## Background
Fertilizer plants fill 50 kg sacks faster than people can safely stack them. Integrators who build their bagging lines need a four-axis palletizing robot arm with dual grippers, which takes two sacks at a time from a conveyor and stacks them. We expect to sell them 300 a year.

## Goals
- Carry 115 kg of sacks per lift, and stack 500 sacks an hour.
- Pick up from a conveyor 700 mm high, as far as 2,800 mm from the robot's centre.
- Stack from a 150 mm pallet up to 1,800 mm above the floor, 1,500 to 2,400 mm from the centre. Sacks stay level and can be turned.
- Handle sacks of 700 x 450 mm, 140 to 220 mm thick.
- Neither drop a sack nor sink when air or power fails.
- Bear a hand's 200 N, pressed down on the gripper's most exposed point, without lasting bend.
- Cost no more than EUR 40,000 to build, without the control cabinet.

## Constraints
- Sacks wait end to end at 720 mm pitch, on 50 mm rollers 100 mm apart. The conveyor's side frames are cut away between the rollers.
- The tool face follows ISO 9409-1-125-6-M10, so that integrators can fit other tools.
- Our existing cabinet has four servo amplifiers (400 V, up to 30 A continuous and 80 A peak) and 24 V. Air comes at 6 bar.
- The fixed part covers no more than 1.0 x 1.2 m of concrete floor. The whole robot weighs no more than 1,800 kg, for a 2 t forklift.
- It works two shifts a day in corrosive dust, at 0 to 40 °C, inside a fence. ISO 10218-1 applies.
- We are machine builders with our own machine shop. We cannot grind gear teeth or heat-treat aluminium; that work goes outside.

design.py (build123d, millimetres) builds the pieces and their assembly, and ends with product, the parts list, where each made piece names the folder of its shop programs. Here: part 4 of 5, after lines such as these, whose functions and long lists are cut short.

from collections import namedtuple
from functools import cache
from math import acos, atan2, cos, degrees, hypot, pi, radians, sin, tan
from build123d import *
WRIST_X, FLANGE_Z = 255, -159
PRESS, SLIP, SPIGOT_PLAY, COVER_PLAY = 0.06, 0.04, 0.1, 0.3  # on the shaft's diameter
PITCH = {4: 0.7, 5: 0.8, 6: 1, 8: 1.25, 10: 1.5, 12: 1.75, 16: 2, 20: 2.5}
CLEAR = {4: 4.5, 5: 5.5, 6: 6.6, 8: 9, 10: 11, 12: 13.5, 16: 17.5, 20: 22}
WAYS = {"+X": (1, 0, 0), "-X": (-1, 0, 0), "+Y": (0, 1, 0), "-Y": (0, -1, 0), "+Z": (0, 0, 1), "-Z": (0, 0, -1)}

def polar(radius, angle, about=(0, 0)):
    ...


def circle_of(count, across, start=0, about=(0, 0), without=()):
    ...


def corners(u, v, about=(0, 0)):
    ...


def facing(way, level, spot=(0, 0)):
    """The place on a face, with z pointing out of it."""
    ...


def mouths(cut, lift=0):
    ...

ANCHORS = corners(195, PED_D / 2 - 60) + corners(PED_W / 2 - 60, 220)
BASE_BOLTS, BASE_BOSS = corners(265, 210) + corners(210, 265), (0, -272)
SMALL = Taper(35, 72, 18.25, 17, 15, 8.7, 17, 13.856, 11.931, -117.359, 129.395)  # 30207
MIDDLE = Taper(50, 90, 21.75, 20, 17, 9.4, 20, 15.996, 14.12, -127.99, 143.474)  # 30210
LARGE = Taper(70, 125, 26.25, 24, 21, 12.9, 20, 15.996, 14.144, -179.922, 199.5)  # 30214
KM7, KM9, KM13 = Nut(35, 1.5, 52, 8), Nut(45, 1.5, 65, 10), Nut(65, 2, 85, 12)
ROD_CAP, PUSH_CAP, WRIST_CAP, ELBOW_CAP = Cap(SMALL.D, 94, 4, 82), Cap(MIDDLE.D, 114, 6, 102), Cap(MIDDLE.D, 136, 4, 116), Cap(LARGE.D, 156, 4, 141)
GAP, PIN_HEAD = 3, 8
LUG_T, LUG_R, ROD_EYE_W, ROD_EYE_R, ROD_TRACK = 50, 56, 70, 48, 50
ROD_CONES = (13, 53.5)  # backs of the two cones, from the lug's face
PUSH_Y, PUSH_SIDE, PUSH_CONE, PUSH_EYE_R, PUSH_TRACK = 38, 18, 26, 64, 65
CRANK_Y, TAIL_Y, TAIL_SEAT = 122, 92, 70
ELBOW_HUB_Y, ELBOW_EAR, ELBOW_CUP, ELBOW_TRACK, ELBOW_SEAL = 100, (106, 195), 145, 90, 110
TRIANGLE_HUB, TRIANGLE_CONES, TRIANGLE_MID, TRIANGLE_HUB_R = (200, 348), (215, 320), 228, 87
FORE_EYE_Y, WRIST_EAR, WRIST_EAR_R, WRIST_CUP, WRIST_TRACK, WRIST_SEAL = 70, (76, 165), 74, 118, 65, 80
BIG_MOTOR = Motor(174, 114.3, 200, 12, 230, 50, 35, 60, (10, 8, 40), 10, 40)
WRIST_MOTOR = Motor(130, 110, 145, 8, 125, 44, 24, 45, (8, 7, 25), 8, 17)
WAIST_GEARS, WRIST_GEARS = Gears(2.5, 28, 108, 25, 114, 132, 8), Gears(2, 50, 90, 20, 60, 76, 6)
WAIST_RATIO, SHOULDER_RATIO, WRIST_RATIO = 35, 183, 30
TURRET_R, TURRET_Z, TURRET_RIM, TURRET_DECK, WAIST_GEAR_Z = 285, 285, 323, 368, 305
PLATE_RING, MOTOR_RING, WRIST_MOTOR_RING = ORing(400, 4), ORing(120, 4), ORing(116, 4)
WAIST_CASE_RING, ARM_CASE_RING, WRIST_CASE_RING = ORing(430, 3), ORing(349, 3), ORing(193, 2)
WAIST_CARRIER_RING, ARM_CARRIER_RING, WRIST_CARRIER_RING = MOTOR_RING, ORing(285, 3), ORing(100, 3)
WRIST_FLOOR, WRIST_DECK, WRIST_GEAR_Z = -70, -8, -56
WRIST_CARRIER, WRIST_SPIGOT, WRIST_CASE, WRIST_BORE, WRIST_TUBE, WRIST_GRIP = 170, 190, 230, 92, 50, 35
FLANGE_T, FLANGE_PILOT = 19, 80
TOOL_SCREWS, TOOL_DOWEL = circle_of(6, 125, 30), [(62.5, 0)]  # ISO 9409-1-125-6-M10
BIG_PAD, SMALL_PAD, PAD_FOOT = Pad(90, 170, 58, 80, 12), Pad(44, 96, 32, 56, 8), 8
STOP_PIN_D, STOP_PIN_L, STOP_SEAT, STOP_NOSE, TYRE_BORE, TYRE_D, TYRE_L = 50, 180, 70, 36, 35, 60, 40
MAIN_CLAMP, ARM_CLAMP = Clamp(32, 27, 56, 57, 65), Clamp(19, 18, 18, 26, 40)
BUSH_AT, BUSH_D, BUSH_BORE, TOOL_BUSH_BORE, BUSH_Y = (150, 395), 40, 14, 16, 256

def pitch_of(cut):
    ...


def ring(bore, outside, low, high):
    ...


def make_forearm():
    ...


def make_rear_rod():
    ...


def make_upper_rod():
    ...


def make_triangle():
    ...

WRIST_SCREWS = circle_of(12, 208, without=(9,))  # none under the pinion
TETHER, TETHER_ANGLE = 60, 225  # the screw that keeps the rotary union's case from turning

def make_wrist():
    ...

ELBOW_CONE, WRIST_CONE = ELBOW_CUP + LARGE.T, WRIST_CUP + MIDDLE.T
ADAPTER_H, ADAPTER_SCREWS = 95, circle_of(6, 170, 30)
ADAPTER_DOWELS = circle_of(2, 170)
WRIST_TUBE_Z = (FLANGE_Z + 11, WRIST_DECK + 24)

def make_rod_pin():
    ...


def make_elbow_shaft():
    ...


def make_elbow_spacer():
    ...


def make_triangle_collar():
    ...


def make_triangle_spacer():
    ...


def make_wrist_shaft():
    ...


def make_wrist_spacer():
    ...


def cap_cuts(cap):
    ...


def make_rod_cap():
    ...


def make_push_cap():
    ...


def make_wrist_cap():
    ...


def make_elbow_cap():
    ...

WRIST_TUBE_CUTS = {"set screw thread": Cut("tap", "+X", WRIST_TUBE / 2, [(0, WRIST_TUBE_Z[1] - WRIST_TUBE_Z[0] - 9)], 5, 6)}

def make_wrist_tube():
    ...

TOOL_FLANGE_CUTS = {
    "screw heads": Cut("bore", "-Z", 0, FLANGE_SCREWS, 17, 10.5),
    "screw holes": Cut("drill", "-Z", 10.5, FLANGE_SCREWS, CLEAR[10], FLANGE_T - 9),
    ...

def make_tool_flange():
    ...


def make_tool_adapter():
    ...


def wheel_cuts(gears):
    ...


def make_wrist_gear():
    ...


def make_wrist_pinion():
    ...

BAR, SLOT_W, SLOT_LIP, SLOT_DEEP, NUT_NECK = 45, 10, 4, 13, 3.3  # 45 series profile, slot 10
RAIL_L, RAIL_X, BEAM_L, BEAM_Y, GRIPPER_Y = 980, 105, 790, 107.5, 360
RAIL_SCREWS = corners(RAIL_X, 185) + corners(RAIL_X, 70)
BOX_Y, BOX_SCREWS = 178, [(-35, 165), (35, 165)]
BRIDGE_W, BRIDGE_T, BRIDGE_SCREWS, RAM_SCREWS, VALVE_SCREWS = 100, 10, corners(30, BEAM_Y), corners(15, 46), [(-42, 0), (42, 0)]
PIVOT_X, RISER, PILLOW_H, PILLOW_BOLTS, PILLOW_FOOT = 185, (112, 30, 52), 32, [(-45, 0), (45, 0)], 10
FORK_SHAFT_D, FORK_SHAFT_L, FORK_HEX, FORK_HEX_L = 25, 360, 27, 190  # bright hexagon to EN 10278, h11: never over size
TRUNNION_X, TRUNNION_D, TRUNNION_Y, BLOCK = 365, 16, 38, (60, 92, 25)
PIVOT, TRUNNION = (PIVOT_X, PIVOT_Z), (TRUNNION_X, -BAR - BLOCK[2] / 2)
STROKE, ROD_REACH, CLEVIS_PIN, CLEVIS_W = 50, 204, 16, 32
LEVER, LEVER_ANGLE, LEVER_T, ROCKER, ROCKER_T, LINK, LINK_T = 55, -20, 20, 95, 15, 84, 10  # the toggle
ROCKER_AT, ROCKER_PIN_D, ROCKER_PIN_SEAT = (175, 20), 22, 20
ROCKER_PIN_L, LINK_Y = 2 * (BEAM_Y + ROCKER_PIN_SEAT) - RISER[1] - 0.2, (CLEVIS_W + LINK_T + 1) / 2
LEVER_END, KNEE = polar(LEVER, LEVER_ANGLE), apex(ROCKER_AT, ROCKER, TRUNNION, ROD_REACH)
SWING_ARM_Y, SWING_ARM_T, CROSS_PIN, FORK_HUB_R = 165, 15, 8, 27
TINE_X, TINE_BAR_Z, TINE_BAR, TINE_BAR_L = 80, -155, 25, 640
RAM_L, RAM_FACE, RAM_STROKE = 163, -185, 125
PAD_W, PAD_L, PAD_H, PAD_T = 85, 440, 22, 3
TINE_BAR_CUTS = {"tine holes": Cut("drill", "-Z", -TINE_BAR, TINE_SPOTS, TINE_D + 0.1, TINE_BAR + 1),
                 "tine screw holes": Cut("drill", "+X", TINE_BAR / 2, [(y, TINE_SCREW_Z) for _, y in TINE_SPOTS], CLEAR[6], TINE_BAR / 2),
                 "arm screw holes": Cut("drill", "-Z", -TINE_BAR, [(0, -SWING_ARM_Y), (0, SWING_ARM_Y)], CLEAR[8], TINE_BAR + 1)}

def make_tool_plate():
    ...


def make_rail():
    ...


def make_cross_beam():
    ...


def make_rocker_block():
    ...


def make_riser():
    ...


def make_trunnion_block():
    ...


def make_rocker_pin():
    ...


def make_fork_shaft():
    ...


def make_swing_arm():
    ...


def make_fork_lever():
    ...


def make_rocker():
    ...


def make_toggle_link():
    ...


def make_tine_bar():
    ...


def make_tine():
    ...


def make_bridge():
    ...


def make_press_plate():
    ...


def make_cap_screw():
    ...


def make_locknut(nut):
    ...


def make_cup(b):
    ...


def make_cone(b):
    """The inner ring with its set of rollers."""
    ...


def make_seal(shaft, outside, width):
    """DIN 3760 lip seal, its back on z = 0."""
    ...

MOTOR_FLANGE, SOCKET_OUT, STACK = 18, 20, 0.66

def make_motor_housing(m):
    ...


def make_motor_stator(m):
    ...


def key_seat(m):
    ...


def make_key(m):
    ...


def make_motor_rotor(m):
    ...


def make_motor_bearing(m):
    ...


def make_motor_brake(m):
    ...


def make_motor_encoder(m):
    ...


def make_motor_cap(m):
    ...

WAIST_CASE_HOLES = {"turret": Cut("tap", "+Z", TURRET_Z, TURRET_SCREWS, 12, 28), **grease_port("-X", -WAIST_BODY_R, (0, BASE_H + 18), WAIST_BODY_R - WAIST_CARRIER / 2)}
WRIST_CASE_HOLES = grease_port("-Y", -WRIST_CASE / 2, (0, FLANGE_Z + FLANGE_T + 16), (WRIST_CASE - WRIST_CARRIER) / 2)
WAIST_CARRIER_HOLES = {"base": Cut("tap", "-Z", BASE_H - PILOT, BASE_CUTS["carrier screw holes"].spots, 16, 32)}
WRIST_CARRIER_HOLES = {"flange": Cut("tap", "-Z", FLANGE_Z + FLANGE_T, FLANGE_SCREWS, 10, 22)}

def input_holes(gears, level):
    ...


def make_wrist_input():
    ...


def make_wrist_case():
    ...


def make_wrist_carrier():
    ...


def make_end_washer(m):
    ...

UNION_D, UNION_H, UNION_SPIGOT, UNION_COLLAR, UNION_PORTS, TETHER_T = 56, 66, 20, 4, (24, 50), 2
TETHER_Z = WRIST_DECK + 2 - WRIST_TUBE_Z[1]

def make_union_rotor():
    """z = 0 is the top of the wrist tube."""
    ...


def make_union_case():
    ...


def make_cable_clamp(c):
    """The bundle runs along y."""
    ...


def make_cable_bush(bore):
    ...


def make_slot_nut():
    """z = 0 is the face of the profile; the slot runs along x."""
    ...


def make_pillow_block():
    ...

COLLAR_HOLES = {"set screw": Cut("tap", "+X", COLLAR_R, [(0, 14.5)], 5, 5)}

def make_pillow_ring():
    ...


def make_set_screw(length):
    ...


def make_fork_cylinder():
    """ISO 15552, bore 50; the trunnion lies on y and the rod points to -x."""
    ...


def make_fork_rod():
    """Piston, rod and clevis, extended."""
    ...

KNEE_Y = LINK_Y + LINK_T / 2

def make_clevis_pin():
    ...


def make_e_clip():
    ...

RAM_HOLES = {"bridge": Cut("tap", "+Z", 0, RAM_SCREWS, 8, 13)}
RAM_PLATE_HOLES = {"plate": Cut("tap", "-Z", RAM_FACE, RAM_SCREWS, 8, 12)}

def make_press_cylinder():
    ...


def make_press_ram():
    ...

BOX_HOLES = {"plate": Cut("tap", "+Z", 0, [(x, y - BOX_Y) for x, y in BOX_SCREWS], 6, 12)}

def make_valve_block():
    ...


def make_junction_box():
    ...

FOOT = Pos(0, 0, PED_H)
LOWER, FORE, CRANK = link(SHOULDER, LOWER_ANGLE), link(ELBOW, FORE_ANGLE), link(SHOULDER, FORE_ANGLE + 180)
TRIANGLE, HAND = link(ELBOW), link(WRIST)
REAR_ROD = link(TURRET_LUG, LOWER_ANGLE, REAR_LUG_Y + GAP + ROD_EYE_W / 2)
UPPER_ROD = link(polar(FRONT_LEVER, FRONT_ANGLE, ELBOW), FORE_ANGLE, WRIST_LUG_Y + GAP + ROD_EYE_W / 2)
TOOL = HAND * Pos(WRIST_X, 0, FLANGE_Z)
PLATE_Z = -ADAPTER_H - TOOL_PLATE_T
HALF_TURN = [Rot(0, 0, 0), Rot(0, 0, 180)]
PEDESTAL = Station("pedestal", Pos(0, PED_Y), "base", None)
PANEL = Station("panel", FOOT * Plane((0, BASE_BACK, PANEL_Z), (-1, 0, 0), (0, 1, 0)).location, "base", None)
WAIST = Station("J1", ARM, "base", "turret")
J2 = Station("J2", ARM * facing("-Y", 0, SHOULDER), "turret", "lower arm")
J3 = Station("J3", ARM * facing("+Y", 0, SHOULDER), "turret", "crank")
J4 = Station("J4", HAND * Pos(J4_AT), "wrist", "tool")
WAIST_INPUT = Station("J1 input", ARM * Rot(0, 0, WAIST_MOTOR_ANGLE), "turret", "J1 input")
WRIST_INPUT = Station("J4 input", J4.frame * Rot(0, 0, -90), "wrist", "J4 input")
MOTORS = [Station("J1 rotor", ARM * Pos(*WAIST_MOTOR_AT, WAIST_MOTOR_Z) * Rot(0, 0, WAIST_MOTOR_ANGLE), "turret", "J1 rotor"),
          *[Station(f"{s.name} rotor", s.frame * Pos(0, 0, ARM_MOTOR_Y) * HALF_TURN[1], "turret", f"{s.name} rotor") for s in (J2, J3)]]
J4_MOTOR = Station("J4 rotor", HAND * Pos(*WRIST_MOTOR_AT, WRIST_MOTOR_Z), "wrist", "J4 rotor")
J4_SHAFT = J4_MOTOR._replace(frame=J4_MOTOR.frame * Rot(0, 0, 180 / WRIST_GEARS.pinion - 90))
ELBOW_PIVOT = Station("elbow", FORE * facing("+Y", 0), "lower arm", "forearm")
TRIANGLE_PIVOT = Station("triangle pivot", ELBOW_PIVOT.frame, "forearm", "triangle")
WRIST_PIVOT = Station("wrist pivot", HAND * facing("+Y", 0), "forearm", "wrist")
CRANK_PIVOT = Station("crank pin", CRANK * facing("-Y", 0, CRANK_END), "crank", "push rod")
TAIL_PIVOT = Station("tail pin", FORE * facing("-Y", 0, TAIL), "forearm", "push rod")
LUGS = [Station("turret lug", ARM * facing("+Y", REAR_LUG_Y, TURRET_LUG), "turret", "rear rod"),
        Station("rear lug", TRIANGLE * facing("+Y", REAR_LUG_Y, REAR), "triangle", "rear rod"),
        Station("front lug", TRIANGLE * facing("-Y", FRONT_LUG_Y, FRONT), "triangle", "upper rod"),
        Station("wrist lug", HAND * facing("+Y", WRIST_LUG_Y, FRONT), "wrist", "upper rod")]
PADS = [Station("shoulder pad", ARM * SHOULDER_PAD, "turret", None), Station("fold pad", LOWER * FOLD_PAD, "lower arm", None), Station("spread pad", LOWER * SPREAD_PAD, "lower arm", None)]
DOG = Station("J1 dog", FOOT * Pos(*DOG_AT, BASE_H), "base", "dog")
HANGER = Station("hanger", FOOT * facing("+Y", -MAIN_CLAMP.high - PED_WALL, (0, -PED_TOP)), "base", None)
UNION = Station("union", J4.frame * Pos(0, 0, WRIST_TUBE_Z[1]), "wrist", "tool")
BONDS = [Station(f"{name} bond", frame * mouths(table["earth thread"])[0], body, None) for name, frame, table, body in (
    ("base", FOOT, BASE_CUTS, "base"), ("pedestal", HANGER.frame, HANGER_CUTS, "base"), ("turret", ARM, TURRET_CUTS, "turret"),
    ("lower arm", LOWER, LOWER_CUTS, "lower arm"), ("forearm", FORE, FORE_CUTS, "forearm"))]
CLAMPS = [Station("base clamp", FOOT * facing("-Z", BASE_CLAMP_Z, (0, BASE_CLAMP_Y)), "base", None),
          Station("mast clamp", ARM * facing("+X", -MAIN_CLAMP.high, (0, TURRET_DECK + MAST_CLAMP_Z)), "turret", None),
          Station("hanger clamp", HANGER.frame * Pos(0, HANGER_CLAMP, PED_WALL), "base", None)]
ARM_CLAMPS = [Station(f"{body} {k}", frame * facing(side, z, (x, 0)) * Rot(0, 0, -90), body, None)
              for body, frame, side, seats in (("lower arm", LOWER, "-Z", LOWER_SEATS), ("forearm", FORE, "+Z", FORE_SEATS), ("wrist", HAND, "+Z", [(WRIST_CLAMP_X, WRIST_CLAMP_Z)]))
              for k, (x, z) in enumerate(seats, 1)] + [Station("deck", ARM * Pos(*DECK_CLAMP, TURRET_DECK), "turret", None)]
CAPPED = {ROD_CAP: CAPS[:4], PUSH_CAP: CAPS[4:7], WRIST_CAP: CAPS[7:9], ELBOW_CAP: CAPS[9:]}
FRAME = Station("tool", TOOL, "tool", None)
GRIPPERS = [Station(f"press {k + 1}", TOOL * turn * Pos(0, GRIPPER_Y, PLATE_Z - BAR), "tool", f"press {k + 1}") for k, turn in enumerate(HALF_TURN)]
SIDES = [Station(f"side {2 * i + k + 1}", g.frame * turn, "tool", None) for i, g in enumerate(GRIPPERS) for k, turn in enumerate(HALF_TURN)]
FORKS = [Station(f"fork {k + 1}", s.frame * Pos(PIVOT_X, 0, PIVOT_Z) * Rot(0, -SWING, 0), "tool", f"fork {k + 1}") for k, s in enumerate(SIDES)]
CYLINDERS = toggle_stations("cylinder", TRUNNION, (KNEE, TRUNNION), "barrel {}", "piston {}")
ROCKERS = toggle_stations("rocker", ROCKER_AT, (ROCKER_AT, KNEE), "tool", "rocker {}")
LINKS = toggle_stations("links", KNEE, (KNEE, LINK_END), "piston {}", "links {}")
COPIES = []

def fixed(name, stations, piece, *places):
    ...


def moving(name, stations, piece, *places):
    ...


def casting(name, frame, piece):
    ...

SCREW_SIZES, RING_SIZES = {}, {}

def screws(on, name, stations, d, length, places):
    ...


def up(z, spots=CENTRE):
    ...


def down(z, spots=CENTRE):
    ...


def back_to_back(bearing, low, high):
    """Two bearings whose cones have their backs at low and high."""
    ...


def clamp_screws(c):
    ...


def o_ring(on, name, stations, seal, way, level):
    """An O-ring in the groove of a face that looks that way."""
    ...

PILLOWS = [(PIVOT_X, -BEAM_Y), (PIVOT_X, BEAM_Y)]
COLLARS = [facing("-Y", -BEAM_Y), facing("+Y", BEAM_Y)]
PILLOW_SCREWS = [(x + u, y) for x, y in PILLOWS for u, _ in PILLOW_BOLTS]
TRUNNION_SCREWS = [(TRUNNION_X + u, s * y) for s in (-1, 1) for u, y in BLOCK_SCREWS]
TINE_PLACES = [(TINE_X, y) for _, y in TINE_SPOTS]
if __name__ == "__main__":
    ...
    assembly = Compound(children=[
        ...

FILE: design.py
        *fixed("Push cap", CAPPED[PUSH_CAP], make_push_cap()),  # Push cap
        casting("Forearm", FORE, make_forearm()),  # Forearm-1
        *moving("Elbow shaft", ELBOW_PIVOT, make_elbow_shaft()),  # Elbow shaft
        *moving("Elbow spacer", ELBOW_PIVOT, make_elbow_spacer(), *down(-ELBOW_HUB_Y)),  # Elbow spacer
        *fixed("Elbow seal", ELBOW_PIVOT, make_seal(ELBOW_TRACK, ELBOW_SEAL, 12), *down(-ELBOW_EAR[0] - 2), *up(ELBOW_EAR[0] + 2)),  # Elbow seal
        *fixed("Elbow bearing cup", ELBOW_PIVOT, make_cup(LARGE), *back_to_back(LARGE, -ELBOW_CONE, ELBOW_CONE)),  # Elbow bearing cup
        *moving("Elbow bearing cone", ELBOW_PIVOT, make_cone(LARGE), *back_to_back(LARGE, -ELBOW_CONE, ELBOW_CONE)),  # Elbow bearing cone
        *moving("Locknut KM13", ELBOW_PIVOT, make_locknut(KM13), *down(-ELBOW_CONE)),  # Locknut KM13
        *fixed("Elbow cap", CAPPED[ELBOW_CAP][0], make_elbow_cap()),  # Elbow cap
        *fixed("Collar seal", ELBOW_PIVOT, make_seal(ELBOW_TRACK, LARGE.D, 12), *down(ELBOW_EAR[1])),  # Collar seal
        casting("Triangle", TRIANGLE, make_triangle()),  # Triangle-1
        *fixed("Triangle collar", TRIANGLE_PIVOT, make_triangle_collar(), *up(ELBOW_CONE)),  # Triangle collar
        *fixed("Triangle spacer", TRIANGLE_PIVOT, make_triangle_spacer(), *up(TRIANGLE_CONES[0] + LARGE.B)),  # Triangle spacer
        *moving("Collar seal", TRIANGLE_PIVOT, make_seal(ELBOW_TRACK, LARGE.D, 12), *up(TRIANGLE_HUB[0])),  # Collar seal
        *moving("Elbow bearing cup", TRIANGLE_PIVOT, make_cup(LARGE), *back_to_back(LARGE, *TRIANGLE_CONES)),  # Elbow bearing cup
        *fixed("Elbow bearing cone", TRIANGLE_PIVOT, make_cone(LARGE), *back_to_back(LARGE, *TRIANGLE_CONES)),  # Elbow bearing cone
        *fixed("Locknut KM13", TRIANGLE_PIVOT, make_locknut(KM13), *up(TRIANGLE_CONES[1])),  # Locknut KM13
        *fixed("Triangle cap", CAPPED[ELBOW_CAP][1], make_elbow_cap()),  # Triangle cap
        casting("Rear rod", REAR_ROD, make_rear_rod()),  # Rear rod-1
        casting("Upper rod", UPPER_ROD, make_upper_rod()),  # Upper rod-1
        *fixed("Rod pin", LUGS, make_rod_pin()),  # Rod pin
        *moving("Rod seal", LUGS, make_seal(ROD_TRACK, SMALL.D, 8), *up(GAP)),  # Rod seal
        *moving("Rod bearing cup", LUGS, make_cup(SMALL), *back_to_back(SMALL, *ROD_CONES)),  # Rod bearing cup
        *fixed("Rod bearing cone", LUGS, make_cone(SMALL), *back_to_back(SMALL, *ROD_CONES)),  # Rod bearing cone
        *fixed("Locknut KM7", LUGS, make_locknut(KM7), *up(ROD_CONES[1])),  # Locknut KM7
        *fixed("Rod cap", CAPPED[ROD_CAP], make_rod_cap()),  # Rod cap
        casting("Wrist", HAND, make_wrist()),  # Wrist-1
        *fixed("Wrist shaft", WRIST_PIVOT, make_wrist_shaft()),  # Wrist shaft
        *fixed("Wrist spacer", WRIST_PIVOT, make_wrist_spacer(), *down(-FORE_EYE_Y)),  # Wrist spacer
        *moving("Wrist pivot seal", WRIST_PIVOT, make_seal(WRIST_TRACK, WRIST_SEAL, 8), *down(-WRIST_EAR[0] - 2), *up(WRIST_EAR[0] + 2)),  # Wrist pivot seal
        *moving("Wrist bearing cup", WRIST_PIVOT, make_cup(MIDDLE), *back_to_back(MIDDLE, -WRIST_CONE, WRIST_CONE)),  # Wrist bearing cup
        *fixed("Wrist bearing cone", WRIST_PIVOT, make_cone(MIDDLE), *back_to_back(MIDDLE, -WRIST_CONE, WRIST_CONE)),  # Wrist bearing cone
        *fixed("Locknut KM9", WRIST_PIVOT, make_locknut(KM9), *down(-WRIST_CONE), *up(WRIST_CONE)),  # Locknut KM9
        *fixed("Wrist cap", CAPPED[WRIST_CAP], make_wrist_cap()),  # Wrist cap
        *fixed("Cap screw", [s._replace(frame=s.frame * hole) for cap in CAPPED for s in CAPPED[cap] for hole in mouths(cap_cuts(cap)["screw holes"])], make_cap_screw()),  # Cap screw
        *fixed("Wrist reducer case", J4, make_wrist_case()),  # Wrist reducer case
        *moving("Wrist reducer carrier", J4, make_wrist_carrier()),  # Wrist reducer carrier
        *moving("Wrist reducer input", WRIST_INPUT, make_wrist_input()),  # Wrist reducer input
        *o_ring(fixed, "Wrist case O-ring", J4, WRIST_CASE_RING, "+Z", WRIST_FLOOR),  # Wrist case O-ring
        *o_ring(moving, "Wrist carrier O-ring", J4, WRIST_CARRIER_RING, "-Z", FLANGE_Z + FLANGE_T),  # Wrist carrier O-ring
        *o_ring(fixed, "Wrist flange O-ring", J4_MOTOR, WRIST_MOTOR_RING, "+Z", 0),  # Wrist flange O-ring
        *screws(fixed, "Wrist case screw", J4, 8, 50, down(WRIST_FLOOR - WRIST_GRIP, WRIST_SCREWS)),  # Wrist case screw
        *moving("Wrist gear", WRIST_INPUT, make_wrist_gear(), *up(WRIST_GEAR_Z)),  # Wrist gear
        *screws(moving, "Wrist gear screw", WRIST_INPUT, 6, 35, mouths(wheel_cuts(WRIST_GEARS)["screw holes"], WRIST_GEAR_Z)),  # Wrist gear screw
        *moving("Wrist tube", J4, make_wrist_tube(), *up(WRIST_TUBE_Z[0])),  # Wrist tube
        *fixed("Wrist tube seal", J4, make_seal(WRIST_TUBE, SMALL.D, 8), *down(WRIST_DECK - 1)),  # Wrist tube seal
        *moving("Rotary union rotor", UNION, make_union_rotor()),  # Rotary union rotor
        *fixed("Rotary union case", UNION, make_union_case()),  # Rotary union case
        *moving("Union set screw", J4, make_set_screw(5), Pos(0, 0, WRIST_TUBE_Z[0]) * mouths(WRIST_TUBE_CUTS["set screw thread"], 1 - SLIP / 2)[0]),  # Union set screw
        *screws(fixed, "Tether screw", UNION, 6, 12, up(TETHER_Z + TETHER_T, [polar(TETHER, TETHER_ANGLE)])),  # Tether screw
        *fixed("Wrist motor housing", J4_MOTOR, make_motor_housing(WRIST_MOTOR)),  # Wrist motor housing
        *fixed("Wrist motor stator", J4_MOTOR, make_motor_stator(WRIST_MOTOR)),  # Wrist motor stator
        *moving("Wrist motor rotor", J4_SHAFT, make_motor_rotor(WRIST_MOTOR)),  # Wrist motor rotor
        *fixed("Wrist motor bearing", J4_MOTOR, make_motor_bearing(WRIST_MOTOR), *up(4), *up(WRIST_MOTOR.length - 17)),  # Wrist motor bearing
        *fixed("Wrist motor brake", J4_MOTOR, make_motor_brake(WRIST_MOTOR)),  # Wrist motor brake
        *fixed("Wrist motor encoder", J4_MOTOR, make_motor_encoder(WRIST_MOTOR)),  # Wrist motor encoder
        *fixed("Wrist motor cap", J4_MOTOR, make_motor_cap(WRIST_MOTOR)),  # Wrist motor cap
        *moving("Wrist motor key", J4_SHAFT, make_key(WRIST_MOTOR), key_seat(WRIST_MOTOR)),  # Wrist motor key
        *moving("Wrist pinion", J4_SHAFT, make_wrist_pinion()),  # Wrist pinion
        *moving("Wrist end washer", J4_SHAFT, make_end_washer(WRIST_MOTOR)),  # Wrist end washer
        *screws(moving, "Wrist end screw", J4_SHAFT, WRIST_MOTOR.end_screw, 20, down(-WRIST_MOTOR.reach - 5)),  # Wrist end screw
        *screws(fixed, "Wrist motor screw", J4_MOTOR, WRIST_MOTOR.screw, 35, up(MOTOR_FLANGE, circle_of(4, WRIST_MOTOR.circle, 45))),  # Wrist motor screw
        *fixed("Arm clamp", ARM_CLAMPS, make_cable_clamp(ARM_CLAMP)),  # Arm clamp
        *screws(fixed, "Arm clamp screw", ARM_CLAMPS, 6, ARM_CLAMP.screw, clamp_screws(ARM_CLAMP)),  # Arm clamp screw
        *fixed("Tool flange", FRAME, make_tool_flange()),  # Tool flange
        *screws(fixed, "Tool flange screw", FRAME, 10, 25, mouths(TOOL_FLANGE_CUTS["screw holes"])),  # Tool flange screw
        *fixed("Tool dowel", FRAME, ring(0, 10, 0, 20), *up(-10, TOOL_DOWEL)),  # Tool dowel
        *fixed("Tool adapter", FRAME, make_tool_adapter()),  # Tool adapter
        *screws(fixed, "Adapter screw", FRAME, 10, 40, down(-25, TOOL_SCREWS)),  # Adapter screw
        *fixed("Tool plate", FRAME, make_tool_plate(), *up(PLATE_Z)),  # Tool plate
        *fixed("Tool plate dowel", FRAME, ring(0, 10, 0, 28), *up(-ADAPTER_H - 13, ADAPTER_DOWELS)),  # Tool plate dowel

        *fixed("Tool grommet", FRAME, make_cable_bush(TOOL_BUSH_BORE), *down(PLATE_Z)),  # Tool grommet
        *screws(fixed, "Tool plate screw", FRAME, 10, 35, down(PLATE_Z, ADAPTER_SCREWS)),  # Tool plate screw
        *fixed("Rail", FRAME, make_rail(), *up(PLATE_Z - BAR, [(-RAIL_X, 0), (RAIL_X, 0)])),  # Rail
        *fixed("Slot nut", FRAME, make_slot_nut(), *[place * Rot(0, 0, 90) for place in up(PLATE_Z, RAIL_SCREWS)]),  # Slot nut
        *screws(fixed, "Rail screw", FRAME, 8, 25, up(-ADAPTER_H, RAIL_SCREWS)),  # Rail screw
        *fixed("Junction box", FRAME, make_junction_box(), Pos(0, BOX_Y, PLATE_Z)),  # Junction box
        *screws(fixed, "Junction box screw", FRAME, 6, 25, up(-ADAPTER_H, BOX_SCREWS)),  # Junction box screw
        *fixed("Cross beam", GRIPPERS, make_cross_beam(), *[Pos(0, y, -BAR) * Rot(0, 0, 90) for y in (-BEAM_Y, BEAM_Y)]),  # Cross beam
        *fixed("Slot nut", GRIPPERS, make_slot_nut(), *up(0, BRIDGE_SCREWS + corners(RAIL_X, BEAM_Y))),  # Slot nut
        *screws(fixed, "Beam screw", GRIPPERS, 8, 40, up(BAR - 14, corners(RAIL_X, BEAM_Y))),  # Beam screw
        *fixed("Bridge", GRIPPERS, make_bridge()),  # Bridge
        *screws(fixed, "Bridge screw", GRIPPERS, 8, 20, up(BRIDGE_T, BRIDGE_SCREWS)),  # Bridge screw
        *fixed("Press cylinder", GRIPPERS, make_press_cylinder()),  # Press cylinder
        *moving("Press ram", GRIPPERS, make_press_ram()),  # Press ram
        *screws(fixed, "Press cylinder screw", GRIPPERS, 8, 20, up(BRIDGE_T, RAM_SCREWS)),  # Press cylinder screw
        *moving("Press plate", GRIPPERS, make_press_plate(), *up(RAM_FACE - PAD_T)),  # Press plate
        *screws(moving, "Press plate screw", GRIPPERS, 8, 12, down(RAM_FACE - PAD_T, RAM_SCREWS)),  # Press plate screw
        *fixed("Valve block", GRIPPERS, make_valve_block(), *up(BRIDGE_T)),  # Valve block
        *screws(fixed, "Valve screw", GRIPPERS, 6, 16, up(BRIDGE_T + 6, VALVE_SCREWS)),  # Valve screw
        *fixed("Rocker block", SIDES, make_rocker_block(), *down(ROCKER_AT[1], PILLOWS[:1]), *up(ROCKER_AT[1], PILLOWS[1:])),  # Rocker block
        *fixed("Rocker pin", ROCKERS, make_rocker_pin(), facing("+Y", 0)),  # Rocker pin
        *moving("Rocker", ROCKERS, make_rocker()),  # Rocker
        *moving("Rocker bush", ROCKERS, ring(ROCKER_PIN_D, ROCKER_PIN_D + 3, -ROCKER_T / 2, ROCKER_T / 2), facing("+Y", 0)),  # Rocker bush
        *moving("Knee bush", ROCKERS, ring(CLEVIS_PIN, CLEVIS_PIN + 2, -ROCKER_T / 2, ROCKER_T / 2), facing("+Y", 0, (ROCKER, 0))),  # Knee bush
        *moving("Toggle link", LINKS, make_toggle_link(), Pos(0, -LINK_Y), Pos(0, LINK_Y)),  # Toggle link
        *moving("Link bush", LINKS, ring(CLEVIS_PIN, CLEVIS_PIN + 2, -LINK_T / 2, LINK_T / 2), facing("-Y", -LINK_Y), facing("+Y", LINK_Y)),  # Link bush
        *fixed("Riser", SIDES, make_riser(), *down(-BAR, PILLOWS)),  # Riser
        *fixed("Pillow block", SIDES, make_pillow_block(), *down(-BAR - RISER[2], PILLOWS)),  # Pillow block
        *moving("Pillow block ring", FORKS, make_pillow_ring(), *COLLARS),  # Pillow block ring
        *moving("Collar set screw", FORKS, make_set_screw(5), *[collar * mouths(COLLAR_HOLES["set screw"])[0] for collar in COLLARS]),  # Collar set screw
        *screws(fixed, "Pillow block screw", SIDES, 8, 130, down(-BAR - RISER[2] - PILLOW_FOOT, PILLOW_SCREWS)),  # Pillow block screw
        *moving("Fork shaft", FORKS, make_fork_shaft()),  # Fork shaft
        *moving("Fork lever", FORKS, make_fork_lever()),  # Fork lever
        *moving("Lever bush", FORKS, ring(CLEVIS_PIN, CLEVIS_PIN + 2, -LEVER_T / 2, LEVER_T / 2), facing("+Y", 0, LEVER_END)),  # Lever bush
        *moving("Lever pin", LINKS, ring(0, CLEVIS_PIN, 0, 55), facing("+Y", -27.5, (LINK, 0))),  # Lever pin
        *moving("Lever set screw", FORKS, make_set_screw(12), facing("-X", (SLIP - FORK_HEX) / 2 - 12)),  # Lever set screw
        *moving("Swing arm", FORKS, make_swing_arm(), Pos(0, -SWING_ARM_Y), Pos(0, SWING_ARM_Y)),  # Swing arm
        *moving("Swing arm pin", FORKS, ring(5, CROSS_PIN, -25, 25), Pos(0, -SWING_ARM_Y), Pos(0, SWING_ARM_Y)),  # Swing arm pin
        *moving("Tine bar", FORKS, make_tine_bar(), Pos(TINE_X, 0, TINE_BAR_Z)),  # Tine bar
        *screws(moving, "Tine bar screw", FORKS, 8, 45, down(TINE_BAR_Z - TINE_BAR, [(TINE_X, -SWING_ARM_Y), (TINE_X, SWING_ARM_Y)])),  # Tine bar screw
        *moving("Tine", FORKS, make_tine(), *up(TINE_BAR_Z, TINE_PLACES)),  # Tine
        *screws(moving, "Tine screw", FORKS, 6, 16, [Pos(TINE_X, 0, TINE_BAR_Z) * hole for hole in mouths(TINE_BAR_CUTS["tine screw holes"])]),  # Tine screw
        *fixed("Trunnion block", SIDES, make_trunnion_block(), *[Pos(TRUNNION[0], 0, TRUNNION[1]) * turn for turn in HALF_TURN]),  # Trunnion block
        *fixed("Trunnion bush", SIDES, ring(TRUNNION_D, TRUNNION_D + 2, -15, 0), facing("-Y", TRUNNION_Y, TRUNNION), facing("+Y", -TRUNNION_Y, TRUNNION)),  # Trunnion bush
        *screws(fixed, "Trunnion screw", SIDES, 8, 50, up(-14, TRUNNION_SCREWS)),  # Trunnion screw
        *fixed("Fork cylinder", CYLINDERS, make_fork_cylinder()),  # Fork cylinder
        *moving("Fork cylinder rod", CYLINDERS, make_fork_rod()),  # Fork cylinder rod
        *moving("Clevis pin", CYLINDERS, make_clevis_pin(), facing("+Y", 0, (-ROD_REACH, 0))),  # Clevis pin
        *moving("Clevis clip", CYLINDERS, make_e_clip(), facing("+Y", -KNEE_Y - 1.52, (-ROD_REACH, 0))),  # Clevis clip
    ])

    # ---- Helpers for the product's lists

    def point(frame, *xyz):
        return [round(v, 3) for v in (frame * Pos(*xyz)).position]

    def way(frame, name="+Z"):
        step = WAYS.get(name, name)
        return [round(v, 6) for v in ((frame * Pos(*step)).position - frame.position).normalized()]

    def found(piece, station=None):
        return [c for c in COPIES if c.piece == piece and (station is None or c.station == station.name)]

    def names(piece, station=None):
        return [c.name for c in found(piece, station)]

    def one(piece, station=None):
        return names(piece, station)[0]

    def fit(piece, station, side="+Z", travel=100, pick=slice(None)):
        """A step: the station's copies come from that side of it."""
        return {"put": names(piece, station)[pick], "from": way(station.frame, side), "travel": travel}

    def drive(piece, station=None, travel=70, side="+Z"):
        """Steps for copies that each come along their own axis."""
        ways = {}
        for c in found(piece, station):
            ways.setdefault(tuple(way(c.place, side)), []).append(c.name)
        return [{"put": put, "from": list(axis), "travel": travel} for axis, put in ways.items()]

    def led_in(put, frame, *moves):
        """A step for copies that come round a corner; the moves lead outward."""
        return {"put": put, "path": [[round(a - b, 3) for a, b in zip(point(frame, *move), point(frame))] for move in moves]}

    def aside(name, first, steps, axis, travel):
        """A group that is built on the bench, and the step that brings it."""
        return [{"group": name, "steps": [{"put": first}, *steps]}, {"put": ["@" + name], "from": axis, "travel": travel}]

    FIRST, SECOND, ABOVE, BELOW = slice(0, 1), slice(1, 2), [0, 0, 1], [0, 0, -1]
    MOTOR_PARTS = ("housing", "stator", "rotor", "bearing", "brake", "encoder", "cap")

    def motor_steps(kind, station, gear):
        return [fit(f"{kind} flange O-ring", station, "+Z", 30), *aside(station.name + " motor", [n for part in MOTOR_PARTS for n in names(f"{kind} motor {part}", station)],
                       [*drive(f"{kind} motor key", station, 20, "+X"), fit(gear, station, "-Z"), fit(f"{kind} end washer", station, "-Z"),
                        *drive(f"{kind} end screw", station)], way(station.frame), 400), *drive(f"{kind} motor screw", station, 300)]

    def clamp_steps(travel, *stations):
        return [step for station in stations for piece in ("Arm clamp", "Arm clamp screw") for step in drive(piece, station, travel)]

    def eye_steps(kind, station):
        return [*drive(f"{kind} bearing cup", station), fit(f"{kind} bearing cone", station, "-Z", 70, FIRST), fit(f"{kind} seal", station, "-Z", 40, FIRST)]

    def cap_steps(kind, station):
        return [*drive(f"{kind} cap", station, 30), *drive("Cap screw", station, 20)]

    def close_steps(kind, station, nut):
        return [fit(f"{kind} bearing cone", station, "+Z", 70, SECOND), fit(nut, station, "+Z", 50), *cap_steps(kind, station)]

    def pad_steps(kind, station):
        return [{"put": names(kind, station) + names(f"{kind} foot", station), "from": way(station.frame), "travel": 70}, *drive(f"{kind} screw", station)]

    def bond_steps(travel, *stations):
        return [step for station in stations for piece in ("Earth lock washer", "Earth screw") for step in drive(piece, station, travel)]

    def slot_nut_steps(stations, frame, axis):
        """Slot nuts slide in from the ends of their bars, the innermost first."""
        along = {}
        for c in (c for s in stations for c in found("Slot nut", s)):
            along.setdefault(round(getattr((frame.inverse() * c.place).position, axis)), []).append(c.name)
        return [{"put": along[at], "from": way(frame, "+-"[at < 0] + axis), "travel": 520} for at in sorted(along, key=abs)]

    def fork_steps(side, fork, cylinder, rocker, links):
        tines = aside(fork.name + " tines", names("Tine bar", fork), [fit("Tine", fork, "-Z", 40), *drive("Tine screw", fork)], way(fork.frame, "-Z"), 60)
        blocks = [step for k, end in enumerate(("+Y", "-Y")) for step in aside(
            f"{side.name} block {k + 1}", [names("Trunnion block", side)[k]], [drive("Trunnion bush", side, 30)[k]], way(side.frame, end), 40)]
        return [*aside(rocker.name, names("Rocker", rocker), [*drive("Rocker bush", rocker, 30), *drive("Knee bush", rocker, 30), *drive("Rocker pin", rocker, 130),
                                                              fit("Rocker block", side, "-Y", 40, FIRST), fit("Rocker block", side, "+Y", 40, SECOND)], ABOVE, 150),
                *aside(cylinder.name, names("Fork cylinder", cylinder) + names("Fork cylinder rod", cylinder), blocks, BELOW, 150), *drive("Trunnion screw", side),
                fit("Riser", side, "-Z"), *aside(fork.name, names("Fork shaft", fork), [
            fit("Fork lever", fork, "+Y", 220), fit("Lever bush", fork, "+Y", 30), *drive("Lever set screw", fork, 20), *drive("Lever pin", links),
            fit("Toggle link", links, "-Y", 30, FIRST), fit("Toggle link", links, "+Y", 30, SECOND), *drive("Link bush", links, 20),
            *[{"put": [names("Pillow block", side)[k], names("Pillow block ring", fork)[k]], "from": way(fork.frame, end), "travel": 110} for k, end in enumerate(("-Y", "+Y"))],
            *drive("Collar set screw", fork, 20), fit("Swing arm", fork, "-Y", 40, FIRST), fit("Swing arm", fork, "+Y", 40, SECOND), *drive("Swing arm pin", fork)], BELOW, 250),
            *drive("Pillow block screw", side, 150), led_in(names("Clevis pin", cylinder), side.frame, (0, 60, 0), (-70, 0, 0), (0, 0, -400)),
            *drive("Clevis clip", cylinder, 30, "-X"), *tines, *drive("Tine bar screw", fork)]

    def gripper_steps(k, g):
        pair = slice(2 * k, 2 * k + 2)
        return [fit("Cross beam", g, "-Z"), *slot_nut_steps([g], g.frame, "X"), *drive("Beam screw", g), fit("Bridge", g, "+Y", 300), *drive("Bridge screw", g),
                {"put": names("Press cylinder", g) + names("Press ram", g), "from": BELOW, "travel": 100}, *drive("Press cylinder screw", g),
                fit("Press plate", g, "-Z"), *drive("Press plate screw", g), fit("Valve block", g), *drive("Valve screw", g),
                *[step for stations in zip(SIDES[pair], FORKS[pair], CYLINDERS[pair], ROCKERS[pair], LINKS[pair]) for step in fork_steps(*stations)]]

    ORDER = [
        {"put": ["Pedestal foot-1"]}, fit("Pedestal front", PEDESTAL), fit("Pedestal side", PEDESTAL, "+Z", 800),
        *aside("pedestal top", ["Pedestal top-1"], [fit("Cable hanger", HANGER, "+Y")], ABOVE, 600), *drive("Base dowel"),
        *[{"put": [name], "path": [[0, 0, 60], [x, 0, 0] if abs(x) > abs(y) else [0, y, 0]]} for name, (x, y) in zip(names("Floor anchor"), ANCHORS)],
        *aside("base", ["Base-1"], [
            fit("Waist tube", WAIST), fit("Waist carrier O-ring", WAIST, "+Z", 260), fit("Stop dog", DOG), fit("Dog pivot", DOG), *drive("Dog pivot screw"), *drive("Dog stop screw"),
            *aside("waist", [f"Waist reducer {part}-1" for part in ("carrier", "case", "input")], [
                *drive("Grease plug", WAIST, 30), fit("Waist gear", WAIST_INPUT), *drive("Waist gear screw"), fit("Waist case O-ring", WAIST),
                *aside("turret", ["Turret-1"], [*drive("Stop pin", travel=180, side="-Z"), *drive("Crank stop", travel=30), *drive("Crank stop screw"), *drive("Stop sleeve", travel=50)], ABOVE, 200),
                *drive("Turret screw", travel=90), *drive("Turret sole screw", travel=90)], ABOVE, 260),
            *drive("Waist carrier screw", travel=220)], ABOVE, 100),
        *[led_in([name for name, (_, y) in zip(names("Base bolt"), BASE_BOLTS) if y * s > 0], FOOT, (0, 0, 70), (0, 450 * s, 0)) for s in (-1, 1)],
        fit("Waist seal", WAIST), *drive("Grease nipple", WAIST, 30), fit("Rod pin", LUGS[0], "-Z", 170),
        fit("Cable mast", WAIST), *drive("Mast screw"), *drive("Cable grommet"), *clamp_steps(680, ARM_CLAMPS[5]), *bond_steps(20, *BONDS[:3]),
        *[step for piece in ("Harness clamp", "Harness clamp screw") for step in (
            led_in(names(piece, CLAMPS[0]), FOOT, (0, 0, -400), (0, 400, 0)), *drive(piece, CLAMPS[1], 90), *drive(piece, CLAMPS[2], 600))],
        *pad_steps("Shoulder pad", PADS[0]), *motor_steps("Axis", MOTORS[0], "Waist pinion"),
        *aside("lower arm", ["Lower arm-1"], [*drive("Elbow seal", travel=110), *drive("Elbow bearing cup", ELBOW_PIVOT), *drive("Grease plug", J2, 30),
                                              *pad_steps("Stop pad", PADS[1]), *pad_steps("Stop pad", PADS[2])], ABOVE, 600),
        *aside("crank", ["Crank-1"], [fit("Crank pin", CRANK_PIVOT, "-Z", 190), *drive("Grease plug", J3, 30)], way(CRANK, "+X"), 700),
        *[step for joint, motor, hub in zip((J2, J3), MOTORS[1:], ("Arm", "Crank")) for step in (
            *aside(joint.name + " reducer", names("Arm reducer case", joint) + names("Arm reducer carrier", joint),
                   [fit(f"Arm {part} O-ring", joint, "-Z") for part in ("case", "carrier")], way(joint.frame), 200),
            *drive("Arm case screw", joint, 120), *drive(f"{hub} hub screw", joint, 200),
            *aside(joint.name + " plate", names("Motor plate", joint), [fit("Motor plate O-ring", joint, "-Z", 30), *drive("Grease nipple", joint, 30)], way(joint.frame), 60),
            *drive("Motor plate screw", joint), *motor_steps("Axis", motor, "Arm reducer input"))],
        *aside("push rod", ["Push rod-1"], [*eye_steps("Push", CRANK_PIVOT), *eye_steps("Push", TAIL_PIVOT), fit("Push bearing cone", TAIL_PIVOT, "+Z", 70, SECOND),
                                            fit("Push seal", TAIL_PIVOT, "+Z", 40, SECOND)], way(CRANK_PIVOT.frame), 90),
        *close_steps("Push", CRANK_PIVOT, "Locknut KM9"),
        {"put": ["Forearm-1"], "from": way(LOWER, "+X"), "travel": 400},
        fit("Elbow shaft", ELBOW_PIVOT, "+Z", 420), *drive("Elbow spacer", travel=260),
        *drive("Elbow bearing cone", ELBOW_PIVOT, 220), *drive("Locknut KM13", ELBOW_PIVOT), *cap_steps("Elbow", ELBOW_PIVOT),
        fit("Tail pin", TAIL_PIVOT, "-Z", 200), fit("Tail sleeve", TAIL_PIVOT), fit("Locknut KM9", TAIL_PIVOT), *cap_steps("Push", TAIL_PIVOT),
        fit("Triangle collar", TRIANGLE_PIVOT, "+Z", 200), fit("Collar seal", ELBOW_PIVOT, "+Z", 180),
        *aside("triangle", ["Triangle-1"], [*drive("Elbow bearing cup", TRIANGLE_PIVOT), fit("Elbow bearing cone", TRIANGLE_PIVOT, "-Z", 70, FIRST),
                                            fit("Collar seal", TRIANGLE_PIVOT, "-Z"), fit("Rod pin", LUGS[1], "-Z", 180)], way(TRIANGLE_PIVOT.frame), 200),
        fit("Triangle spacer", TRIANGLE_PIVOT, "+Z", 140), fit("Elbow bearing cone", TRIANGLE_PIVOT, "+Z", 80, SECOND), fit("Locknut KM13", TRIANGLE_PIVOT), *cap_steps("Triangle", TRIANGLE_PIVOT),
        *aside("wrist", ["Wrist-1"], [
            *drive("Wrist pivot seal", travel=110), *drive("Wrist bearing cup"),
            *aside("wrist reducer", [f"Wrist reducer {part}-1" for part in ("carrier", "case", "input")], [
                fit("Wrist gear", WRIST_INPUT), *drive("Wrist gear screw"), *drive("Wrist case O-ring"), *drive("Wrist carrier O-ring")], BELOW, 100),
            *drive("Wrist case screw", travel=100), *drive("Grease nipple", J4, 30), *drive("Grease plug", J4, 30),
            *aside("tool flange", ["Tool flange-1"], [fit("Wrist tube", J4), fit("Tool dowel", FRAME, "-Z")], BELOW, 200), *drive("Tool flange screw"),
            fit("Wrist tube seal", J4), {"put": ["Rotary union rotor-1", "Rotary union case-1"], "from": ABOVE, "travel": 60}, *drive("Union set screw", travel=20), *drive("Tether screw"),
            *motor_steps("Wrist", J4_MOTOR, "Wrist pinion"), *clamp_steps(70, ARM_CLAMPS[4])], way(HAND, "+X"), 250),
        fit("Wrist shaft", WRIST_PIVOT, "+Z", 350), *drive("Wrist spacer", travel=120), *drive("Wrist bearing cone"), *drive("Locknut KM9", WRIST_PIVOT), *cap_steps("Wrist", WRIST_PIVOT),
        *aside("rear rod", ["Rear rod-1"], eye_steps("Rod", LUGS[0]) + eye_steps("Rod", LUGS[1]), way(LUGS[0].frame), 90),
        *aside("upper rod", ["Upper rod-1"], eye_steps("Rod", LUGS[2]) + eye_steps("Rod", LUGS[3]), ABOVE, 200),
        *[fit("Rod pin", lug, "-Z", 140) for lug in LUGS[2:]], *[step for lug in LUGS for step in close_steps("Rod", lug, "Locknut KM7")],
        *aside("tool adapter", ["Tool adapter-1"], [fit("Tool plate dowel", FRAME, "-Z")], BELOW, 100), *drive("Adapter screw", travel=130),
        *aside("twin gripper", ["Tool plate-1"], [
            *drive("Tool grommet"), fit("Rail", FRAME, "-Z"), *slot_nut_steps([FRAME], TOOL, "Y"), *drive("Rail screw"), *[step for k, g in enumerate(GRIPPERS) for step in gripper_steps(k, g)],
            {"put": ["Junction box-1"], "path": [[80 * v for v in way(TOOL, "-Y")], [0, 0, -150]]}, *drive("Junction box screw")], BELOW, 150),
        *bond_steps(200, *BONDS[3:]), *drive("Tool plate screw"), *clamp_steps(160, *ARM_CLAMPS[:4]),
        *aside("connector plate", ["Connector plate-1"], [
            *[fit(piece, PANEL) for piece in ("Power socket", "Signal socket", "Battery box", "Air inlet")], *drive("Air inlet nut"),
            *drive("Socket screw"), *drive("Battery box screw"), *drive("Earth bar"), *drive("Earth bar screw")], way(PANEL.frame), 80),
        *drive("Connector plate screw"),
    ]

    # ---- Pieces

    YELLOW, BLACK, GREY, RED, ALU = "#e9cb12 paint", "#1b1d1e paint", "#454b4e paint", "#b8374a paint", "aluminium"
    URETHANE = "#e9cb12 plastic"
    IRON, CAST_ALU, STEEL, ALLOY, PLATE_ALU = "ductile iron", "aluminium A356", "mild steel S235", "alloy steel 42CrMo4", "aluminium 6061-T6"

    def made(material, finish, *pieces):
        return {name: {"folder": name.lower().replace(" ", "_"), "material": material, "finish": finish} for name in pieces}

    def bought(name, material, finish, grams, *threads):
        return {"bought": name, "material": material, "finish": finish, "grams": grams, **({"threads": list(threads)} if threads else {})}

    def thread(male, d, pitch, start, end):
        return {"male": male, "d": d, "pitch": pitch, "from": [0, 0, start], "to": [0, 0, end]}

    def tapped(table):
        return [{"male": False, "d": cut.d, "pitch": pitch_of(cut), "from": point(at), "to": point(at, 0, 0, -cut.depth)}
                for cut in table.values() if cut.kind in ("tap", "port") for at in mouths(cut)]

    def motor_pieces(kind, m, name, grams):
        looks = [("aluminium", "#1a1a1c paint"), ("electrical steel", "copper"), ("steel", "bright steel"), ("steel", "bright steel"), ("steel", "blackened steel"),
                 ("aluminium", "green plastic"), ("PBT-GF30", "#d8263e plastic")]
        pieces = {f"{kind} motor {part}": bought(name, *look, g) for part, look, g in zip(MOTOR_PARTS, looks, grams)}
        pieces[f"{kind} motor rotor"]["threads"] = [thread(False, m.end_screw, PITCH[m.end_screw], -m.reach, 24 - m.reach)]
        return {**pieces, f"{kind} motor key": bought("parallel key DIN 6885 A %d x %d x %d" % m.key, "steel C45", "bright steel", round(m.key[0] * m.key[1] * m.key[2] * 0.0074)),
                f"{kind} end washer": bought(f"shaft end washer {CLEAR[m.end_screw]} x {m.shaft + 8} x 4", "steel C45", "blackened steel", m.shaft)}

    def bearing_pieces(kind, b, number, cup, cone):
        name = f"taper roller bearing {number}, {b.d} x {b.D} x {b.T}"
        return {f"{kind} bearing {part}": bought(name, "bearing steel 100Cr6", "ground steel", g) for part, g in (("cup", cup), ("cone", cone))}

    def seal(size, grams):
        return bought(f"rotary shaft seal {size}, type A, nbr", "rubber NBR", "black rubber", grams)

    WAIST_REDUCER = f"hollow cycloidal reducer {WAIST_RATIO}:1, 4400 N m, with main bearings and seals"
    ARM_REDUCER = f"cycloidal reducer {SHOULDER_RATIO}:1, 7000 N m, 17500 peak, with main bearings, seals and input gear"
    WRIST_REDUCER = f"hollow cycloidal reducer {WRIST_RATIO}:1, 490 N m, with main bearings and seals"
    FORK_CYLINDER = "ISO 15552 air cylinder 50 x 50, 1178 N at 6 bar, with trunnion, rod clevis, push-in throttles and reed switch"
    PRESS_CYLINDER = "guided air cylinder 32 x 125, 483 N at 6 bar, with push-in elbows"
    PILLOW = "pillow block KP005, shaft 25, 32 high, bolts 90 apart"
    ROTARY_UNION = "rotary union with slip ring, one air passage 10 bar for 8 mm hose, five rings 24 V 2 A, 250 rpm, with tether, flying lead and hose tail"
    PIECES = {
        **made(STEEL, BLACK, "Pedestal foot", "Pedestal front", "Pedestal side", "Pedestal top", "Cable hanger"),
        **made("cast iron", GREY, "Base"), **made(STEEL, GREY, "Connector plate"), **made(STEEL, YELLOW, "Cable mast"),
        **made(IRON, YELLOW, "Turret", "Crank"),
        **made(CAST_ALU, YELLOW, "Lower arm", "Push rod", "Rear rod", "Upper rod", "Forearm", "Triangle", "Wrist", "Motor plate"),  # the foundry heat-treats them to T6 before they are milled
        **made(ALLOY, "blackened steel", "Rod pin", "Crank pin", "Tail pin", "Elbow shaft", "Wrist shaft", "Tool flange", "Rocker pin"), **made(ALLOY, YELLOW, "Stop pin", "Crank stop"),
        **made("steel C45", "blackened steel", "Tail sleeve", "Elbow spacer", "Triangle collar", "Triangle spacer", "Wrist spacer", "Dog pivot",
               "Waist tube", "Wrist tube", "Fork shaft"),
        **made("case-hardening steel 16MnCr5", "ground steel", "Waist gear", "Waist pinion", "Wrist gear", "Wrist pinion"),  # a gear shop grinds the hardened flanks to grade 6
        **made(PLATE_ALU, BLACK, "Rod cap", "Push cap", "Wrist cap", "Elbow cap"),
        "Triangle cap": {"folder": "elbow_cap", "material": PLATE_ALU, "finish": YELLOW},
        **made(PLATE_ALU, ALU, "Tool adapter", "Tool plate", "Bridge", "Riser", "Rocker block", "Trunnion block", "Tine bar"),
        **made("aluminium 6063-T6", ALU, "Rail", "Cross beam"), **made("aluminium 5052-H32", ALU, "Press plate"),
        **made(PLATE_ALU, RED, "Swing arm"), **made("stainless steel 304", "stainless steel", "Tine"),
        **made("structural steel S355", "zinc steel", "Fork lever", "Rocker", "Toggle link", "Stop dog"),
        **{name: {"bought": size, "finish": "blackened steel"} for name, size in SCREW_SIZES.items()},  # class 12.9; all screws are set with thread-locker
        **{name: {"bought": size} for name, size in RING_SIZES.items()},  # NBR
        "Cap screw": {"bought": "ISO10642 M4x12", "finish": "blackened steel"},
        "Floor anchor": bought("bonded floor anchor M20 with nut and washer", "steel", "zinc steel", 200),
        "Power socket": bought("heavy-duty panel socket 16 B, poles 1 to 12 690 V 40 A for 10 mm2, 13 to 24 10 A, earth 25, with two levers", "aluminium", "grey paint", 280),
        "Signal socket": bought("heavy-duty panel socket 16 B, 40 poles, 250 V 10 A, with two levers", "aluminium", "grey paint", 240),
        "Battery box": bought("encoder battery box 6 V with four alkaline C cells and a 0.5 A fuse", "ABS", "black plastic", 380),
        "Earth bar": bought("earth terminal bar, ten ways to 10 mm2", "brass", "nickel", 150),
        "Earth lock washer": bought("serrated lock washer DIN 6798 A 6.4", "spring steel", "zinc steel", 0.4),  # its teeth cut through the paint; drawn plain
        "Air inlet": bought("bulkhead push-in fitting M16x1 for 8 mm hose", "brass", "nickel", 40, thread(True, 16, 1, -22, 0)),
        "Air inlet nut": bought("bulkhead nut M16x1", "brass", "nickel", 9, thread(False, 16, 1, 0, 5)),
        "Grease nipple": bought("grease nipple M10x1, DIN 71412 A, straight", "steel", "zinc steel", 6, thread(True, 10, 1, -5.5, 0)),
        "Grease plug": bought("taper screw plug DIN 906 M10x1", "steel", "zinc steel", 4, thread(True, 10, 1, -8, 0)),  # both seal in their taper threads
        "Waist reducer carrier": bought(WAIST_REDUCER, "steel", "bright steel", 66000, *tapped(WAIST_CARRIER_HOLES)),
        "Waist reducer case": bought(WAIST_REDUCER, "steel", "blackened steel", 33000, *tapped(WAIST_CASE_HOLES)),
        "Waist reducer input": bought(WAIST_REDUCER, "steel", "ground steel", 5000, *tapped(input_holes(WAIST_GEARS, WAIST_GEAR_Z))),
        "Arm reducer case": bought(ARM_REDUCER, "steel", "blackened steel", 22000),
        "Arm reducer carrier": bought(ARM_REDUCER, "steel", "bright steel", 60000),
        "Arm reducer input": bought(ARM_REDUCER, "steel", "ground steel", 1200),
        "Wrist reducer case": bought(WRIST_REDUCER, "steel", "blackened steel", 8000, *tapped(WRIST_CASE_HOLES)),
        "Wrist reducer carrier": bought(WRIST_REDUCER, "steel", "bright steel", 7000, *tapped(WRIST_CARRIER_HOLES)),
        "Wrist reducer input": bought(WRIST_REDUCER, "steel", "ground steel", 1500, *tapped(input_holes(WRIST_GEARS, WRIST_GEAR_Z))),
        **motor_pieces("Axis", BIG_MOTOR, "AC servo motor 400 V 30 A, 42 N m to 2500 rpm (11 kW), 110 peak, 4500 rpm at most, with 24 V brake of 55 N m, thermal protector and absolute encoder",
                       (6400, 10000, 10000, 380, 5000, 300, 350)),
        **motor_pieces("Wrist", WRIST_MOTOR, "AC servo motor 400 V 6 A, 8 N m to 2500 rpm (2.1 kW), 24 peak, 4500 rpm at most, with 24 V brake of 12 N m, thermal protector and absolute encoder",
                       (2400, 1900, 2200, 200, 1500, 200, 150)),
        **bearing_pieces("Rod", SMALL, 30207, 106, 214), **bearing_pieces("Push", MIDDLE, 30210, 178, 362),
        **bearing_pieces("Wrist", MIDDLE, 30210, 178, 362), **bearing_pieces("Elbow", LARGE, 30214, 412, 838),
        **{f"Locknut {name}": bought(f"self-locking shaft nut {name}, M{nut.d}x{nut.pitch}", "steel", "bright steel", grams, thread(False, nut.d, nut.pitch, 0, nut.high))
           for name, nut, grams in (("KM7", KM7, 43), ("KM9", KM9, 120), ("KM13", KM13, 200))},
        "Waist seal": seal("100 x 120 x 12", 85), "Elbow seal": seal("90 x 110 x 12", 78), "Collar seal": seal("90 x 125 x 12", 120), "Push seal": seal("65 x 90 x 10", 60),
        "Wrist pivot seal": seal("65 x 80 x 8", 32), "Rod seal": seal("50 x 72 x 8", 36), "Wrist tube seal": seal("50 x 72 x 8", 36),
        **{name + part: bought(f"urethane stop buffer {pad.long} x {pad.wide} x {pad.high}, 92 Shore A, bonded to a steel foot", material, finish, grams)
           for name, pad, weights in (("Shoulder pad", BIG_PAD, (790, 940)), ("Stop pad", SMALL_PAD, (90, 255)))
           for part, material, finish, grams in zip(("", " foot"), ("TPU", "steel"), (URETHANE, YELLOW), weights)},
        "Stop sleeve": bought(f"urethane buffer sleeve {TYRE_BORE} x {TYRE_D} x {TYRE_L}, 92 Shore A", "TPU", URETHANE, 87),
        "Rotary union rotor": bought(ROTARY_UNION, "steel", "bright steel", 400), "Rotary union case": bought(ROTARY_UNION, "aluminium", BLACK, 300),
        "Harness clamp": bought(f"split cable clamp block, bore {MAIN_CLAMP.bore}", "PP", "black plastic", 110),
        "Arm clamp": bought(f"split cable clamp block, bore {ARM_CLAMP.bore}", "PP", "black plastic", 35),
        **{name: bought(f"split cable grommet {BUSH_D} x {bore}", "rubber NBR", "black rubber", 35) for name, bore in (("Cable grommet", BUSH_BORE), ("Tool grommet", TOOL_BUSH_BORE))},
        **{name: {"bought": f"ISO2338 {size}"} for name, size in (("Tool dowel", "10x20"), ("Tool plate dowel", "10x28"), ("Base dowel", "16x50"), ("Lever pin", "16x55"))},
        **{name: {"bought": f"ISO4026 M5x{length}"} for name, length in (("Collar set screw", 5), ("Union set screw", 5), ("Lever set screw", 12))},
        "Slot nut": bought("T-slot nut for profile, slot 10, M8, steel", "steel", "zinc steel", 18, thread(False, 8, 1.25, NUT_NECK - SLOT_LIP, -7.5 - SLOT_LIP)),
        "Junction box": bought("tool junction box 24 V with terminals and air distributor", "aluminium", "#4a4d50 paint", 650, *tapped(BOX_HOLES)),
        "Valve block": bought("valve block, three 5/2 double-solenoid valves 24 V 1 W, pilot check valves, 5 bar regulator for the press, bus node with a pressure switch and two M8 inputs",
                              "aluminium", "light grey paint", 620),
        "Press cylinder": bought(PRESS_CYLINDER, "aluminium", ALU, 1800, *tapped(RAM_HOLES)),
        "Press ram": bought(PRESS_CYLINDER, "steel", "chrome", 1200, *tapped(RAM_PLATE_HOLES)),
        "Fork cylinder": bought(FORK_CYLINDER, "aluminium", "#e6e8e6 paint", 1450), "Fork cylinder rod": bought(FORK_CYLINDER, "steel", "chrome", 830),
        "Pillow block": bought(PILLOW, "zinc", "dark grey paint", 210), "Pillow block ring": bought(PILLOW, "bearing steel 100Cr6", "bright steel", 80, *tapped(COLLAR_HOLES)),
        **{name: bought(f"wrapped PTFE bush {size}", "bronze", "bronze", grams) for name, size, grams in (
            ("Lever bush", "16 x 18 x 20", 8), ("Trunnion bush", "16 x 18 x 15", 6), ("Knee bush", "16 x 18 x 15", 6), ("Link bush", "16 x 18 x 10", 4), ("Rocker bush", "22 x 25 x 15", 13))},
        "Swing arm pin": bought("roll pin 8 x 50", "spring steel", "oiled spring steel", 12),
        "Clevis pin": bought("grooved clevis pin 16 x 58", "steel", "zinc steel", 99), "Clevis clip": {"bought": "DIN6799 12"},
    }
    for name, nut, backs in (("Rod pin", KM7, [ROD_CONES[1]]), ("Crank pin", KM9, [PUSH_CONE]), ("Tail pin", KM9, [TAIL_SEAT + 1]),
                             ("Elbow shaft", KM13, [-ELBOW_CONE, TRIANGLE_CONES[1]]), ("Wrist shaft", KM9, [-WRIST_CONE, WRIST_CONE])):
        PIECES[name]["threads"] = [thread(True, nut.d, nut.pitch, z, z + (nut.high + 3) * z / abs(z)) for z in backs]

    # ---- Joins

    def in_casting(*pieces):
        return [[c.name, c.body.capitalize() + "-1", "press"] for piece in pieces for c in found(piece)]

    def paired(piece, host, how="press"):
        """Each copy with its share of the host's copies, in turn."""
        guests, hosts = names(piece), names(host)
        return [[guest, hosts[k * len(hosts) // len(guests)], how] for k, guest in enumerate(guests)]

    JOINS = [
        *[[plate, f"Pedestal {end}-1", "weld"] for plate in names("Pedestal front") + names("Pedestal side") for end in ("foot", "top")],  # MAG fillets
        *[[front, side, "weld"] for front in names("Pedestal front") for side in names("Pedestal side")], ["Cable hanger-1", "Pedestal top-1", "weld"],
        *in_casting("Waist tube", "Waist seal", "Cable grommet", "Stop pin", "Rod pin", "Crank pin", "Tail pin", "Elbow shaft", "Wrist shaft", "Rod seal", "Push seal", "Elbow seal",
                    "Collar seal", "Wrist pivot seal", "Wrist tube seal", *[f"{kind} bearing cup" for kind in ("Rod", "Push", "Elbow", "Wrist")]),
        *paired("Rod bearing cone", "Rod pin")[::2], *paired("Elbow bearing cone", "Elbow shaft")[:2], *paired("Wrist bearing cone", "Wrist shaft"),
        [one("Push bearing cone", CRANK_PIVOT), "Crank pin-1", "press"],
        *[[tyre, pin, "press"] for tyre, pin in zip(names("Stop sleeve"), names("Stop pin") + names("Crank stop"))],
        *paired("Base dowel", "Pedestal top"), *paired("Wrist tube", "Tool flange"), *paired("Tool dowel", "Tool flange"), *paired("Tool plate dowel", "Tool adapter"),
        *paired("Tool grommet", "Tool plate"), *paired("Lever bush", "Fork lever"), *paired("Trunnion bush", "Trunnion block"), *paired("Rocker bush", "Rocker"),
        *paired("Knee bush", "Rocker"), *paired("Link bush", "Toggle link"), *paired("Toggle link", "Lever pin"), *paired("Swing arm pin", "Fork shaft"),
    ]

    # ---- Motion

    def hinge(station, axis="+Z", **more):
        return {"name": station.name, "type": "hinge", "on": station.fixed, "moves": station.moving, "at": point(station.frame), "axis": way(station.frame, axis), **more}

    def loop(station):
        return {"between": [station.moving, station.fixed], "at": point(station.frame), "axis": way(station.frame)}
